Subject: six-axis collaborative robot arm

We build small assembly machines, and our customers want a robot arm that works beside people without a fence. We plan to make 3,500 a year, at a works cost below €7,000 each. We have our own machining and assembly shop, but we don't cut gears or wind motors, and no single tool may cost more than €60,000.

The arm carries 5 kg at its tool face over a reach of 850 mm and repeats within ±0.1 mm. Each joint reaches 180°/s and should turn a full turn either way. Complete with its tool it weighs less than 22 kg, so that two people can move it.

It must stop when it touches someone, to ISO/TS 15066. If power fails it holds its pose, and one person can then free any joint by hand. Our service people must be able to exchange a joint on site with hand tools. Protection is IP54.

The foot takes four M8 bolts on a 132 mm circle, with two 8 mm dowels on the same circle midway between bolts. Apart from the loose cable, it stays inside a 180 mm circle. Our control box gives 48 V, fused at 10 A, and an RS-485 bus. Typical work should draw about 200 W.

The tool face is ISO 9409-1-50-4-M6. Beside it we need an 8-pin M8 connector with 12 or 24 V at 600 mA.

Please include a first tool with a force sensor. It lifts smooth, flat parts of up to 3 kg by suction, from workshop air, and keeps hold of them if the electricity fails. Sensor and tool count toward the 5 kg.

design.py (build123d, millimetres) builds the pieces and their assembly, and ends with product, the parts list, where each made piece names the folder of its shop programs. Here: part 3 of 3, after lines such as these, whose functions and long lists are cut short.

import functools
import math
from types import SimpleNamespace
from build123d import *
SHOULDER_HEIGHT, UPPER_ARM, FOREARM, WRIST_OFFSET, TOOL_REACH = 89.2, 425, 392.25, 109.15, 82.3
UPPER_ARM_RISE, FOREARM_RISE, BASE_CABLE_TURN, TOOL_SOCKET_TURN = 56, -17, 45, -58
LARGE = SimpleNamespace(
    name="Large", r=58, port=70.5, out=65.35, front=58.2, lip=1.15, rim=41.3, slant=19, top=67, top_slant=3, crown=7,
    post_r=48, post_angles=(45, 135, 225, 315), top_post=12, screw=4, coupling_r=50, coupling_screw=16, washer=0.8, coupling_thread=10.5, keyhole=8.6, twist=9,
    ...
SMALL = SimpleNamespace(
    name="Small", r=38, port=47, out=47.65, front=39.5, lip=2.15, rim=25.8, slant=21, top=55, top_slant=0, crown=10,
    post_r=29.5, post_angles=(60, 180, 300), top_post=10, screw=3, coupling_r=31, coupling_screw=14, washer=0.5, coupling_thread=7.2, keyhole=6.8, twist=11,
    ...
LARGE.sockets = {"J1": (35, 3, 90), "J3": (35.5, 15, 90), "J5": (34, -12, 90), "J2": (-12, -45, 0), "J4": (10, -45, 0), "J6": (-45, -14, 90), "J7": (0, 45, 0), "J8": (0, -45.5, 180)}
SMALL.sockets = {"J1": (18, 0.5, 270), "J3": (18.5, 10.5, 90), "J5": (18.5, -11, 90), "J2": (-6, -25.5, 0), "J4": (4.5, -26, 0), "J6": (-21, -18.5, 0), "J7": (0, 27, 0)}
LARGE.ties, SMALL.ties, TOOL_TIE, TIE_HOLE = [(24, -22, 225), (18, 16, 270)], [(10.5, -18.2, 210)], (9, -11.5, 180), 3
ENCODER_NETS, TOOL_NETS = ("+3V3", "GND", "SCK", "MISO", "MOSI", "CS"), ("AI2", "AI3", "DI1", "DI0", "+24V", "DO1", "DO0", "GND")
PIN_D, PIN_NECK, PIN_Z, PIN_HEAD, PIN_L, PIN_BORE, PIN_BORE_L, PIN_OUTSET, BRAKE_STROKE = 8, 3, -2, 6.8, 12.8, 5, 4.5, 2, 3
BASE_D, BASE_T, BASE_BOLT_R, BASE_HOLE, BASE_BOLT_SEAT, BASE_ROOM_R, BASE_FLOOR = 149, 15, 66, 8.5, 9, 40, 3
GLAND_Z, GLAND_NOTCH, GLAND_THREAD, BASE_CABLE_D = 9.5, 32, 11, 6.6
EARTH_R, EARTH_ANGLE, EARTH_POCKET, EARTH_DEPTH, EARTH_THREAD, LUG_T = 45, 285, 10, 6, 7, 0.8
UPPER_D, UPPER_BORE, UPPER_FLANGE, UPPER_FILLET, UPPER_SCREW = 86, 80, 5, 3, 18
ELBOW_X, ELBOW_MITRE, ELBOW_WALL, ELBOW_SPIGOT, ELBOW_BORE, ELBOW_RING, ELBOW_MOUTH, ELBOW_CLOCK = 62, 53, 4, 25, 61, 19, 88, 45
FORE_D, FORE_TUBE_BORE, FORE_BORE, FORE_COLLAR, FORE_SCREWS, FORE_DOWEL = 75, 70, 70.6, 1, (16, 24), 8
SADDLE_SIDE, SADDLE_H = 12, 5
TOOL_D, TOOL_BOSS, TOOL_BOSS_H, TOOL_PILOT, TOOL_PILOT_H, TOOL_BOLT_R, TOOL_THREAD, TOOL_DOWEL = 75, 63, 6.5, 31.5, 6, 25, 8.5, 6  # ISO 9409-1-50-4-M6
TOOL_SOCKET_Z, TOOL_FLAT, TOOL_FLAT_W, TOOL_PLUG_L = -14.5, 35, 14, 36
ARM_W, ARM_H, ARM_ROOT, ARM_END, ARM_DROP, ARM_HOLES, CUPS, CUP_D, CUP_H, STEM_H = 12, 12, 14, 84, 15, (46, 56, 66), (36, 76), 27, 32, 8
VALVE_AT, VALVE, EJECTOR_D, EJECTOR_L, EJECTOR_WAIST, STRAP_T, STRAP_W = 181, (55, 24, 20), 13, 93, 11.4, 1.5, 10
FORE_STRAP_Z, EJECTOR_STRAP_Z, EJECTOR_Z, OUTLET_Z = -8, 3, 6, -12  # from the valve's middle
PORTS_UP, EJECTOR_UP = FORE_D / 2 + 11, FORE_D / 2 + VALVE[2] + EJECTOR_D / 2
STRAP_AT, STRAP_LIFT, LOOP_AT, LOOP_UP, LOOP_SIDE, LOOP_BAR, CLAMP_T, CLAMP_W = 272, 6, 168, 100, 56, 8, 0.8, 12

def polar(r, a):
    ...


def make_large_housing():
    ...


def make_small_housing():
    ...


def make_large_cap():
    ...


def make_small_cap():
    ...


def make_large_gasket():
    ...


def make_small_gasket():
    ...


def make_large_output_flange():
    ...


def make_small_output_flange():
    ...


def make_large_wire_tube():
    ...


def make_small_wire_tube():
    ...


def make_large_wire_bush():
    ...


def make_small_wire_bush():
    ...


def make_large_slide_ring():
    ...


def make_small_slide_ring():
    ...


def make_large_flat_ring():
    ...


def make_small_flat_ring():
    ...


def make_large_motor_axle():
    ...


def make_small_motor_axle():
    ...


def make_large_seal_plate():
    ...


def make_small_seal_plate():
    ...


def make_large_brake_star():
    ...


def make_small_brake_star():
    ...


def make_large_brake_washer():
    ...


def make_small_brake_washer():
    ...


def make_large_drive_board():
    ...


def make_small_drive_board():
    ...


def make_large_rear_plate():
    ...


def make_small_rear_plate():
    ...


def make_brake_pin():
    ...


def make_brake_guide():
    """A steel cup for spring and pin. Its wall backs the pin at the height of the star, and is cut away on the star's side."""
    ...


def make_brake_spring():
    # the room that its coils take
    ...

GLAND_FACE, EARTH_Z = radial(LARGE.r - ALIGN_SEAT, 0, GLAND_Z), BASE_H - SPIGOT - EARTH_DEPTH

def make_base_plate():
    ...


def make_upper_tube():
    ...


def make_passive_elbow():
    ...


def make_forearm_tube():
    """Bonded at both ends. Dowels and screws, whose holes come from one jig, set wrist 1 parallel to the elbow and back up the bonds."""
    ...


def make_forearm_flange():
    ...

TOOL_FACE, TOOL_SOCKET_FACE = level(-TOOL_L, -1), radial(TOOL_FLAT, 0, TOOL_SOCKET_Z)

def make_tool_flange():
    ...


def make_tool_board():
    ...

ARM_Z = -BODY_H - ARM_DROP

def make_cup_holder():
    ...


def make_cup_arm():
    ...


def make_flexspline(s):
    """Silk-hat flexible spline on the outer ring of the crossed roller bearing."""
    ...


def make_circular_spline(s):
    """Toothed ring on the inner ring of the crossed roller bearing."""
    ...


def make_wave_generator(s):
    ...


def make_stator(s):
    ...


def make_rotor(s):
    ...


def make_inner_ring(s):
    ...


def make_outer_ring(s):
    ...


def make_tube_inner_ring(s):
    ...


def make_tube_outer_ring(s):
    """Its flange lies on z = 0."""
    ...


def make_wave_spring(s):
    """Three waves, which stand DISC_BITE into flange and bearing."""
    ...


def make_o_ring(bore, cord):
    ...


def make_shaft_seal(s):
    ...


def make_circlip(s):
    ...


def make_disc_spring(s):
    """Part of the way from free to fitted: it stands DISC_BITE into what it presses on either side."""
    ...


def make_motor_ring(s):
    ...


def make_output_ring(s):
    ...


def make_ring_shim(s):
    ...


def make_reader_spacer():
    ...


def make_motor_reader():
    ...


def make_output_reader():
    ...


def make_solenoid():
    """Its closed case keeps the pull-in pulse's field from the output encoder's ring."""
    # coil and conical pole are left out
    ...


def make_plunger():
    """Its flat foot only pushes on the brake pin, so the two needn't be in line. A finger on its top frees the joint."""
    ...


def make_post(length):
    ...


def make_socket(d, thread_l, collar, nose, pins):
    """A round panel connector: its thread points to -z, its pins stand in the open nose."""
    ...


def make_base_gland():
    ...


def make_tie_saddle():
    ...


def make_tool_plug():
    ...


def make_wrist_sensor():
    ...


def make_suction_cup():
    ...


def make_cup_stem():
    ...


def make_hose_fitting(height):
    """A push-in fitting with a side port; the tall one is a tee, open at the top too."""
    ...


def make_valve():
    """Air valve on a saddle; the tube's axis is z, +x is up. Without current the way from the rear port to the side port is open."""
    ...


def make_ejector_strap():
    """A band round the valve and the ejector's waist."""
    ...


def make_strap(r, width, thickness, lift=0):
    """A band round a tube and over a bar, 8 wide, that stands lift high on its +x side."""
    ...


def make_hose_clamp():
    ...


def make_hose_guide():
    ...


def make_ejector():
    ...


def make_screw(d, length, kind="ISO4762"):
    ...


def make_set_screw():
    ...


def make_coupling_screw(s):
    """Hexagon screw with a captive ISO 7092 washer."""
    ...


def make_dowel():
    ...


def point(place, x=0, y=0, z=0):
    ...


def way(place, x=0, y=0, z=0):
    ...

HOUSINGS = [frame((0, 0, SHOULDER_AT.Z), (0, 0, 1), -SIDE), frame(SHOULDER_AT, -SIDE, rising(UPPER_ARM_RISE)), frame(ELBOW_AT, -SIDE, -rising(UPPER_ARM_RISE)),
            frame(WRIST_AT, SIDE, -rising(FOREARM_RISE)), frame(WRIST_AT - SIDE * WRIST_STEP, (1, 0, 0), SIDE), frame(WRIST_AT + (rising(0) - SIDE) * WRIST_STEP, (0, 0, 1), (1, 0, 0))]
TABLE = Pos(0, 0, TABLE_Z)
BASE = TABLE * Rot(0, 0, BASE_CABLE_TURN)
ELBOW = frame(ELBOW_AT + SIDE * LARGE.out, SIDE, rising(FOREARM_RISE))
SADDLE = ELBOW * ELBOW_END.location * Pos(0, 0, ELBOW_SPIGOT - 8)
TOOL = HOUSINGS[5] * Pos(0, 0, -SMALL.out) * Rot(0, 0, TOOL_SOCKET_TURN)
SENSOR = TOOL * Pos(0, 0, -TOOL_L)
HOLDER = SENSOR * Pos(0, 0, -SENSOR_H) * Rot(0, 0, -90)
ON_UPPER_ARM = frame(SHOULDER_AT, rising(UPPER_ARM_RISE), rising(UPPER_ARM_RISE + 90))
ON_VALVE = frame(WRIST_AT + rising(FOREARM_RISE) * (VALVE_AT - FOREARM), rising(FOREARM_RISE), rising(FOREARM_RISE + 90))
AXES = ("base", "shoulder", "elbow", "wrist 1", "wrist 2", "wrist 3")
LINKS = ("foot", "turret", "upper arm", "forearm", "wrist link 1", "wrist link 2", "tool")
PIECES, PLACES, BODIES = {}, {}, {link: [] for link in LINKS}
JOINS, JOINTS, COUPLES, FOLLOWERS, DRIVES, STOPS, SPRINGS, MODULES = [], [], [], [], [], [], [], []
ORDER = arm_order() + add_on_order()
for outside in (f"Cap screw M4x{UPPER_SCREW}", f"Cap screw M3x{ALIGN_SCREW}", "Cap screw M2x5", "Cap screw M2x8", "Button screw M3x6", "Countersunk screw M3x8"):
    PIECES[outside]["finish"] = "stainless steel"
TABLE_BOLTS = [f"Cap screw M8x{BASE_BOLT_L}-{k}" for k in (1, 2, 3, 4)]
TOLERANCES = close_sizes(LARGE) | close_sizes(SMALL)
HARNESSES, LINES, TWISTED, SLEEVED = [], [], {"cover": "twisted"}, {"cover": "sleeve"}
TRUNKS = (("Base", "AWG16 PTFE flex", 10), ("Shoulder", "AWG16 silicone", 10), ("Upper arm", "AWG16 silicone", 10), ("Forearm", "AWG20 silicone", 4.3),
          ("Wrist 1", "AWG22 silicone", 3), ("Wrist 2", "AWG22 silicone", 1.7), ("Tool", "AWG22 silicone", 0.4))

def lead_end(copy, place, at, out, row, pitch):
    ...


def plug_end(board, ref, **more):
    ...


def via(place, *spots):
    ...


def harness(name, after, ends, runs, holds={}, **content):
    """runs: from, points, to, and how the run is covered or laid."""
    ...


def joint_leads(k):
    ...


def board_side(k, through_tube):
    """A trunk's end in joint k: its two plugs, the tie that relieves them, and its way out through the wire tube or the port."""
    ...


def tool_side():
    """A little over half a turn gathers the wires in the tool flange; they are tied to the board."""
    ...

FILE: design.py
def trunk(k):
    """Power and bus from one board to the next, tied on both sides of each joint. It is laid without twist at the controller's zero."""
    name, gauge, amps = TRUNKS[k]
    sides = {"in": board_side(k - 1, k > 2) if k else None, "out": board_side(k, k < 2) if k < 6 else tool_side()}
    plus = "+48V" if k < 3 else "+48V_OUT>+48V_IN" if k == 6 else "+48V_OUT>+48V"
    cores = [("GND", f"{gauge} black", amps), (plus, f"{gauge} red", amps), ("BUS_A", "AWG26 PTFE twisted pair white", 0.05), ("BUS_B", "AWG26 PTFE twisted pair black", 0.05)]
    ends, holds, runs, pins, more = {}, {}, [], {"in": [f"jacket.{pin}" for pin in (1, 2, 3, 4, 5)]}, {}
    for key, side in sides.items():
        if side:
            holds[key], pins[key] = side.tie, [f"{plug} {key}.{pin}" for plug in ("power", "bus") for pin in (1, 2)]
            ends.update({f"power {key}": side.ends[0], f"bus {key}": side.ends[1]})
            runs += [(key, [], f"power {key}"), (key, [], f"bus {key}", TWISTED)]
    if k == 3:
        holds["elbow"] = {"tie": "Tie saddle-1", "after": "Tie saddle-1", "at": point(SADDLE, ELBOW_BORE / 2 - SADDLE_H - 2.3), "along": way(SADDLE, z=1)}
        runs += [("in", sides["in"].out + via(ELBOW, (8, 0, 22), (40, 0, 48)), "elbow"), ("elbow", sides["out"].out[::-1], "out", SLEEVED)]
    elif k:
        runs.append(("in", sides["in"].out + sides["out"].out[::-1], "out", SLEEVED if k == 2 else {}))
    else:  # the fixed cable, 6 m to the control box; its screen is earthed there
        cores, pins["out"] = cores + [("PE", f"{gauge} green-yellow", 0)], pins["out"] + ["earth.1"]
        earth = BASE * Rot(0, 0, EARTH_ANGLE) * Pos(EARTH_R, 0, EARTH_Z)
        ends.update(box={"by": "open", "at": point(BASE, BASE_D + 30, 0, BASE_CABLE_D / 2), "out": way(BASE, -1)}, jacket={"by": "strip", "at": point(BASE, BASE_ROOM_R - 3, 0, GLAND_Z), "along": way(BASE, -1)},
                    earth={"on": "Cap screw M4x6-1", "by": "ring M4", "after": "Cap screw M4x6-1", "at": point(earth), "out": way(earth, -1), "row": way(earth, z=1)})
        holds["gland"] = {"by": "Base gland-1", "at": point(BASE * GLAND_FACE.location, z=12), "along": way(BASE, -1)}
        coil = via(BASE, *[(*polar(30 - turn / 24, turn), 6.5) for turn in range(45, 316, 45)])
        runs += [("jacket", coil + sides["out"].out[::-1], "out"), ("jacket", [], "earth"), ("gland", [], "jacket"), ("box", [], "gland")]
        more["cables"] = [{"kind": "3xAWG16 and a twisted pair, screened PUR cable", "d": BASE_CABLE_D, "from": "box", "to": "jacket",
                           "cores": [[net, str(pin), str(pin), wire, load] for pin, (net, wire, load) in enumerate(cores, 1)]}]
    harness(f"{name} harness", f"@{AXES[k]} joint" if k < 6 else "@tool flange", ends, runs, holds,
            wires=[[net, start, end, *wire] for (net, *wire), start, end in zip(cores, pins["in"], pins["out"])], **more)


for index in range(6):
    joint_leads(index)
for index in range(7):
    trunk(index)
harness("Tool connector leads", "Tool connector-1", {"socket": lead_end("Tool connector-1", TOOL, (TOOL_FLAT - 5.5, 0, TOOL_SOCKET_Z), (-1, 0, 0), (0, 1, 0), 0.72), "board": plug_end("Tool board-1", "J2")}, [("socket", [], "board")],
        wires=[[net, f"socket.{pin}", f"board.{pin}", f"AWG30 PTFE {colour}", 0.6 if net in ("+24V", "GND") else 0.1]
               for pin, (net, colour) in enumerate(zip(TOOL_NETS, ("white", "brown", "green", "yellow", "grey", "pink", "blue", "red")), 1)])


def line(d, finish, *stations):
    """A line of the user's add-ons, through (body, point) stations."""
    spots = [Vector(*spot) for _, spot in stations]
    ways = [(after - before).normalized() for before, after in zip(spots[:1] + spots[:-1], spots[1:] + spots[-1:])]
    LINES.append({"d": d, "finish": finish, "through": [[body, list(spot), [round(v, 3) for v in along]] for (body, spot), along in zip(stations, ways)]})


def dress_pack():
    """Hoses and cables on the outside: through the guide, under the upper arm's strap, over the elbow and down the wrist."""
    # The vacuum hose, the valve's sleeved leads and the sensor's cable have a loop of 200 mm or more behind the tool, which pays out as the wrists turn
    def fitting(copy, place, at, out):
        return {"on": copy, "by": "fitting", "at": point(place, *at), "out": way(place, *out)}

    def hose(d, start, to):
        return [{"kind": f"blue PU hose {d} mm", "d": d, "from": start, "to": to}]

    def under_strap(y, z=0):
        return point(ON_UPPER_ARM, (UPPER_D + STRAP_LIFT) / 2, y, STRAP_AT + z)

    def in_guide(y):
        return point(ON_UPPER_ARM, LOOP_UP - 11, y, LOOP_AT - 5)

    nozzle, arm, ports = ON_VALVE * Pos(EJECTOR_UP, 0, EJECTOR_Z), HOLDER * Pos(0, 0, ARM_Z + ARM_H / 2), ON_VALVE * Pos(PORTS_UP, 0, 0)
    foot, turret, upper, fore, wrist_1, wrist_2, tool = LINKS
    harness("Air hose", None, {"supply": {"by": "open", "body": upper, "at": in_guide(5), "out": way(ON_UPPER_ARM, -0.4, 0, 1)}, "valve": fitting("Air valve-1", ports, (0, 0, -VALVE[0] / 2), (0, 0, -1))},
            [("supply", [], "strap"), ("strap", via(ON_UPPER_ARM, (LARGE.r + 6, 10, UPPER_ARM - LARGE.port - 10)), "elbow"), ("elbow", via(TABLE, (-150, 15, 445), (-225, 75, 470), (-320, 20, 472)), "valve")],
            {"strap": {"by": "Upper arm strap-1", "at": under_strap(3), "along": way(ON_UPPER_ARM, z=1)},
             "elbow": {"by": "tape", "on": "Large housing-3", "at": point(ON_UPPER_ARM, LARGE.r + 3.3, 35, UPPER_ARM - 12), "along": way(ON_UPPER_ARM, 0, 1, 0.6)}}, cables=hose(6, "supply", "valve"))
    harness("Ejector hose", None, {"valve": fitting("Air valve-1", ports, (0, VALVE[1] / 2, OUTLET_Z), (0, 1, 0)), "ejector": fitting("Ejector-1", nozzle, (0, 0, -EJECTOR_L / 2), (0, 0, -1))},
            [("valve", via(ports, (0, 55, -35), (6, 45, -85), (14, 10, -80)), "ejector")], cables=hose(6, "valve", "ejector"))
    harness("Vacuum hose", None, {"ejector": fitting("Ejector-1", nozzle, (0, 0, EJECTOR_L / 2), (0, 0, 1)), "tee": fitting("Hose tee-1", arm, (CUPS[1], 0, 14), (0, 0, 1))},
            [("ejector", via(TABLE, (-575, -45, 424), (-609, -100, 404), (-626, -143, 370), (-629, -154, 330), (-633, -140, 282), (-640, -100, 254), (-667, -50, 254), (-723, -38, 275),
                             (-770, -80, 295), (-780, -135, 266)), "tee")],
            cables=hose(6, "ejector", "tee"))
    harness("Branch hose", None, {"tee": fitting("Hose tee-1", arm, (CUPS[1] - 10, 0, 4.2), (-1, 0, 0)), "elbow": fitting("Hose elbow-1", arm, (CUPS[0] + 10, 0, 4.2), (1, 0, 0))},
            [("tee", [], "elbow")], cables=hose(4, "tee", "elbow"))
    harness("Valve cable", None, {"plug": {"on": "Tool connector-1", "drawn": "Tool plug-1", "by": "M8 8", "at": point(TOOL * TOOL_SOCKET_FACE.location, z=TOOL_PLUG_L), "out": way(TOOL, 1)},
                                  "valve": lead_end("Air valve-1", ports, (0, -4, VALVE[0] / 2), (0, 0, 1), (0, 1, 0), 1.5)},
            [("valve", via(TABLE, (-530, -40, 408), (-580, -85, 393), (-611, -128, 374), (-618, -152, 330), (-622, -135, 283), (-645, -75, 266), (-675, -40, 255), (-672, -45, 228),
                           (-635, -105, 242), (-622, -165, 260), (-642, -192, 265)), "plug", SLEEVED)],
            wires=[[net, f"plug.{TOOL_NETS.index(net) + 1}", f"valve.{pin}", f"AWG24 PTFE flex {colour}", 0.05] for net, pin, colour in (("+24V", 1, "red"), ("DO0", 2, "black"))])
    line(6, "#2f6fc0 plastic", (upper, in_guide(5)), (upper, (0, -127, 274)), (turret, (48, -60, 221)), (turret, (78, 35, 126)), (foot, (60, 130, 26)), (foot, (55, 170, 19)))  # air from the wall
    line(5, "black rubber", *[(tool, point(SENSOR * Rot(0, 0, 90 - TOOL_SOCKET_TURN), TOOL_D / 2 + x, 0, -22)) for x in (-0.5, 25)],
         *[(wrist_2, spot) for spot in ((-705, -10, 225), (-678, 0, 208), (-662, -40, 212), (-650, -90, 232))],
         *[(wrist_1, spot) for spot in ((-640, -125, 256), (-640, -152, 301), (-640, -152, 352), (-637, -130, 401))],
         (fore, (-606, -70, 424)), (fore, (-529, -18, 431)), *[(fore, point(ports, 8, VALVE[1] / 2 + 3.5, z)) for z in (25, -25)], (fore, (-306, -10, 507)), (upper, (-224, -45, 526)),
         (upper, (-165, -80, 501)), (upper, (-128, -125, 431)), *[(upper, under_strap(-3, z)) for z in (7, -7)], (upper, in_guide(-5)), (turret, (54, -112, 215)), (turret, (100, -55, 106)),
         (foot, (135, 50, 26)), (foot, (155, 100, 18.5)))  # sensor cable, to the control box
    loop = ((41.5, 90, -41), (43, 135, -30), (51, 180, -13), (44, 225, -14), (41.5, 270, -28), (41.5, 315, -42), (41.5, 0, -44), (41.5, 45, -44), (41.5, 90, -41))
    line(7, "black fabric", *[(wrist_1, point(HOUSINGS[4], *polar(r, angle), z)) for r, angle, z in loop])  # loose tie round the wrist


dress_pack()


def copies(piece, shape):
    return [place * shape for place in PLACES[piece]]


if __name__ == "__main__":
    assembly = Compound(children=[
        *copies("Large housing", make_large_housing()),  # Large housing
        *copies("Small housing", make_small_housing()),  # Small housing
        *copies("Large cap", make_large_cap()),  # Large cap
        *copies("Small cap", make_small_cap()),  # Small cap
        *copies("Large gasket", make_large_gasket()),  # Large gasket
        *copies("Small gasket", make_small_gasket()),  # Small gasket
        *copies("Large output flange", make_large_output_flange()),  # Large output flange
        *copies("Small output flange", make_small_output_flange()),  # Small output flange
        *copies("Large wire tube", make_large_wire_tube()),  # Large wire tube
        *copies("Small wire tube", make_small_wire_tube()),  # Small wire tube
        *copies("Large wire bush", make_large_wire_bush()),  # Large wire bush
        *copies("Small wire bush", make_small_wire_bush()),  # Small wire bush
        *copies("Large slide ring", make_large_slide_ring()),  # Large slide ring
        *copies("Small slide ring", make_small_slide_ring()),  # Small slide ring
        *copies("Large flat ring", make_large_flat_ring()),  # Large flat ring
        *copies("Small flat ring", make_small_flat_ring()),  # Small flat ring
        *copies("Large motor axle", make_large_motor_axle()),  # Large motor axle
        *copies("Small motor axle", make_small_motor_axle()),  # Small motor axle
        *copies("Large seal plate", make_large_seal_plate()),  # Large seal plate
        *copies("Small seal plate", make_small_seal_plate()),  # Small seal plate
        *copies("Large brake star", make_large_brake_star()),  # Large brake star
        *copies("Small brake star", make_small_brake_star()),  # Small brake star
        *copies("Large brake washer", make_large_brake_washer()),  # Large brake washer
        *copies("Small brake washer", make_small_brake_washer()),  # Small brake washer
        *copies("Large drive board", make_large_drive_board()),  # Large drive board
        *copies("Small drive board", make_small_drive_board()),  # Small drive board
        *copies("Large rear plate", make_large_rear_plate()),  # Large rear plate
        *copies("Small rear plate", make_small_rear_plate()),  # Small rear plate
        *copies("Brake pin", make_brake_pin()),  # Brake pin
        *copies("Brake guide", make_brake_guide()),  # Brake guide
        *copies("Brake spring", make_brake_spring()),  # Brake spring
        *copies("Base plate", make_base_plate()),  # Base plate
        *copies("Upper tube", make_upper_tube()),  # Upper tube
        *copies("Passive elbow", make_passive_elbow()),  # Passive elbow
        *copies("Forearm tube", make_forearm_tube()),  # Forearm tube
        *copies("Forearm flange", make_forearm_flange()),  # Forearm flange
        *copies("Tool flange", make_tool_flange()),  # Tool flange
        *copies("Tool board", make_tool_board()),  # Tool board
        *copies("Cup holder", make_cup_holder()),  # Cup holder
        *copies("Cup arm", make_cup_arm()),  # Cup arm
        *copies("Tie saddle", make_tie_saddle()),  # Tie saddle
        *copies("Tool plug", make_tool_plug()),  # Tool plug
        *copies("Wrist sensor", make_wrist_sensor()),  # Wrist sensor
        *copies("Suction cup", make_suction_cup()),  # Suction cup
        *copies("Cup stem", make_cup_stem()),  # Cup stem
        *copies("Ejector", make_ejector()),  # Ejector
        *copies("Hose guide", make_hose_guide()),  # Hose guide
        *copies("Hose clamp", make_hose_clamp()),  # Hose clamp
        *copies("Large flexspline", make_flexspline(LARGE)),  # Large flexspline
        *copies("Small flexspline", make_flexspline(SMALL)),  # Small flexspline
        *copies("Large circular spline", make_circular_spline(LARGE)),  # Large circular spline
        *copies("Small circular spline", make_circular_spline(SMALL)),  # Small circular spline
        *copies("Large wave generator", make_wave_generator(LARGE)),  # Large wave generator
        *copies("Small wave generator", make_wave_generator(SMALL)),  # Small wave generator
        *copies("Large stator", make_stator(LARGE)),  # Large stator
        *copies("Small stator", make_stator(SMALL)),  # Small stator
        *copies("Large rotor", make_rotor(LARGE)),  # Large rotor
        *copies("Small rotor", make_rotor(SMALL)),  # Small rotor
        *copies("Large bearing inner ring", make_inner_ring(LARGE)),  # Large bearing inner ring
        *copies("Small bearing inner ring", make_inner_ring(SMALL)),  # Small bearing inner ring
        *copies("Large bearing outer ring", make_outer_ring(LARGE)),  # Large bearing outer ring
        *copies("Small bearing outer ring", make_outer_ring(SMALL)),  # Small bearing outer ring
        *copies("Large shaft seal", make_shaft_seal(LARGE)),  # Large shaft seal
        *copies("Small shaft seal", make_shaft_seal(SMALL)),  # Small shaft seal
        *copies("Large retaining ring", make_circlip(LARGE)),  # Large retaining ring
        *copies("Small retaining ring", make_circlip(SMALL)),  # Small retaining ring
        *copies("Large tube bearing inner ring", make_tube_inner_ring(LARGE)),  # Large tube bearing inner ring
        *copies("Small tube bearing inner ring", make_tube_inner_ring(SMALL)),  # Small tube bearing inner ring
        *copies("Large tube bearing outer ring", make_tube_outer_ring(LARGE)),  # Large tube bearing outer ring
        *copies("Small tube bearing outer ring", make_tube_outer_ring(SMALL)),  # Small tube bearing outer ring
        *copies("Large wave spring", make_wave_spring(LARGE)),  # Large wave spring
        *copies("Small wave spring", make_wave_spring(SMALL)),  # Small wave spring
        *copies("Large disc spring", make_disc_spring(LARGE)),  # Large disc spring
        *copies("Small disc spring", make_disc_spring(SMALL)),  # Small disc spring
        *copies("Large motor encoder ring", make_motor_ring(LARGE)),  # Large motor encoder ring
        *copies("Small motor encoder ring", make_motor_ring(SMALL)),  # Small motor encoder ring
        *copies("Large output encoder ring", make_output_ring(LARGE)),  # Large output encoder ring
        *copies("Small output encoder ring", make_output_ring(SMALL)),  # Small output encoder ring
        *copies("Large encoder shim", make_ring_shim(LARGE)),  # Large encoder shim
        *copies("Small encoder shim", make_ring_shim(SMALL)),  # Small encoder shim
        *copies("Reader spacer", make_reader_spacer()),  # Reader spacer
        *copies("Large coupling screw", make_coupling_screw(LARGE)),  # Large coupling screw
        *copies("Small coupling screw", make_coupling_screw(SMALL)),  # Small coupling screw
        *copies("Motor encoder reader", make_motor_reader()),  # Motor encoder reader
        *copies("Output encoder reader", make_output_reader()),  # Output encoder reader
        *copies("Brake solenoid", make_solenoid()),  # Brake solenoid
        *copies("Solenoid plunger", make_plunger()),  # Solenoid plunger
        *copies("Base gland", make_base_gland()),  # Base gland
        *copies("Tool connector", make_socket(8, 5.5, 2, 10, 8)),  # Tool connector
        *copies("Hose elbow", make_hose_fitting(8.2)),  # Hose elbow
        *copies("Hose tee", make_hose_fitting(14)),  # Hose tee
        *copies("Air valve", make_valve()),  # Air valve
        *copies("Ejector strap", make_ejector_strap()),  # Ejector strap
        *copies("Forearm strap", make_strap(FORE_D / 2, STRAP_W, STRAP_T, 2)),  # Forearm strap
        *copies("Upper arm strap", make_strap(UPPER_D / 2, CLAMP_W, STRAP_T, STRAP_LIFT)),  # Upper arm strap
        *copies("Dowel", make_dowel()),  # Dowel
        *copies("O-ring 26x1", make_o_ring(26, 1)),  # O-ring 26x1
        *copies("O-ring 37x1", make_o_ring(37, 1)),  # O-ring 37x1
        *copies("O-ring 38x0.8", make_o_ring(38, 0.8)),  # O-ring 38x0.8
        *copies("O-ring 55x0.8", make_o_ring(55, 0.8)),  # O-ring 55x0.8
        *copies("O-ring 65x0.8", make_o_ring(65, 0.8)),  # O-ring 65x0.8
        *copies("O-ring 92x0.8", make_o_ring(92, 0.8)),  # O-ring 92x0.8
        *copies("Set screw M3x3", make_set_screw()),  # Set screw M3x3
        *copies("Post M3x10", make_post(10)),  # Post M3x10
        *copies("Post M3x12", make_post(12)),  # Post M3x12
        *copies("Post M3x15", make_post(15)),  # Post M3x15
        *copies("Cap screw M2x5", make_screw(2, 5)),  # Cap screw M2x5
        *copies("Cap screw M2x8", make_screw(2, 8)),  # Cap screw M2x8
        *copies("Cap screw M3x8", make_screw(3, 8)),  # Cap screw M3x8
        *copies("Cap screw M3x12", make_screw(3, 12)),  # Cap screw M3x12
        *copies("Cap screw M3x20", make_screw(3, 20)),  # Cap screw M3x20
        *copies("Cap screw M4x6", make_screw(4, 6)),  # Cap screw M4x6
        *copies("Cap screw M4x16", make_screw(4, 16)),  # Cap screw M4x16
        *copies("Cap screw M4x18", make_screw(4, 18)),  # Cap screw M4x18
        *copies("Cap screw M4x30", make_screw(4, 30)),  # Cap screw M4x30
        *copies("Cap screw M5x30", make_screw(5, 30)),  # Cap screw M5x30
        *copies("Cap screw M6x16", make_screw(6, 16)),  # Cap screw M6x16
        *copies("Cap screw M6x20", make_screw(6, 20)),  # Cap screw M6x20
        *copies("Cap screw M8x25", make_screw(8, 25)),  # Cap screw M8x25
        *copies("Button screw M3x6", make_screw(3, 6, "ISO7380")),  # Button screw M3x6
        *copies("Countersunk screw M3x8", make_screw(3, 8, "ISO10642")),  # Countersunk screw M3x8
    ])

    product = {
        "name": "Six-axis collaborative robot arm, 5 kg, 850 mm",
        "yearly": 3500,
        "pieces": PIECES, "bodies": BODIES, "joins": JOINS, "joints": JOINTS, "couples": COUPLES, "followers": FOLLOWERS, "drives": DRIVES, "stops": STOPS, "springs": SPRINGS,
        "order": ORDER, "harnesses": HARNESSES, "cables": LINES, "tolerances": TOLERANCES,
        # The load falls as it moves out from the flange: at the cups, 270 from wrist 1, it is 3 kg
        "tools": [{"on": "Tool flange-1", "at": point(SENSOR), "payload_kg": 5}],
        "stands": False, "mounted": ["Base plate-1", *TABLE_BOLTS],
        "show": [{"move": {f"{axis} brake": BRAKE_STROKE for axis in AXES}, "seconds": 0.3},
                 {"move": {"shoulder": 5, "elbow": 8, "wrist 1": 13}, "seconds": 1},
                 {"move": {"shoulder": -20, "elbow": 5, "wrist 1": -15}, "seconds": 1},
                 {"move": {"base": 50, "shoulder": -35, "elbow": 10, "wrist 1": -25, "wrist 2": -80, "wrist 3": -90}, "seconds": 1.5},
                 {"move": {"base": 90, "shoulder": -10, "elbow": 36, "wrist 1": 26, "wrist 2": 0, "wrist 3": 90}, "seconds": 2},
                 {"move": {axis: 0 for axis in AXES}, "seconds": 1.5}],
        "spec": {"grams": 18400 + 900, "volts": 48, "watts": 200, "ip": 54,  # the arm, and an estimate for the add-ons
                 "mates": [["Base plate-1", "PCD 132"], ["Tool flange-1", "PCD 50"]],
                 "flows": [{"of": "air", "bar": 0.8, "in": point(HOLDER, CUPS[1], 0, ARM_Z - ARM_H / 2 - STEM_H - 6), "out": point(HOLDER, CUPS[1], 0, ARM_Z + ARM_H / 2 + 12), "bore": 2}]},
    }
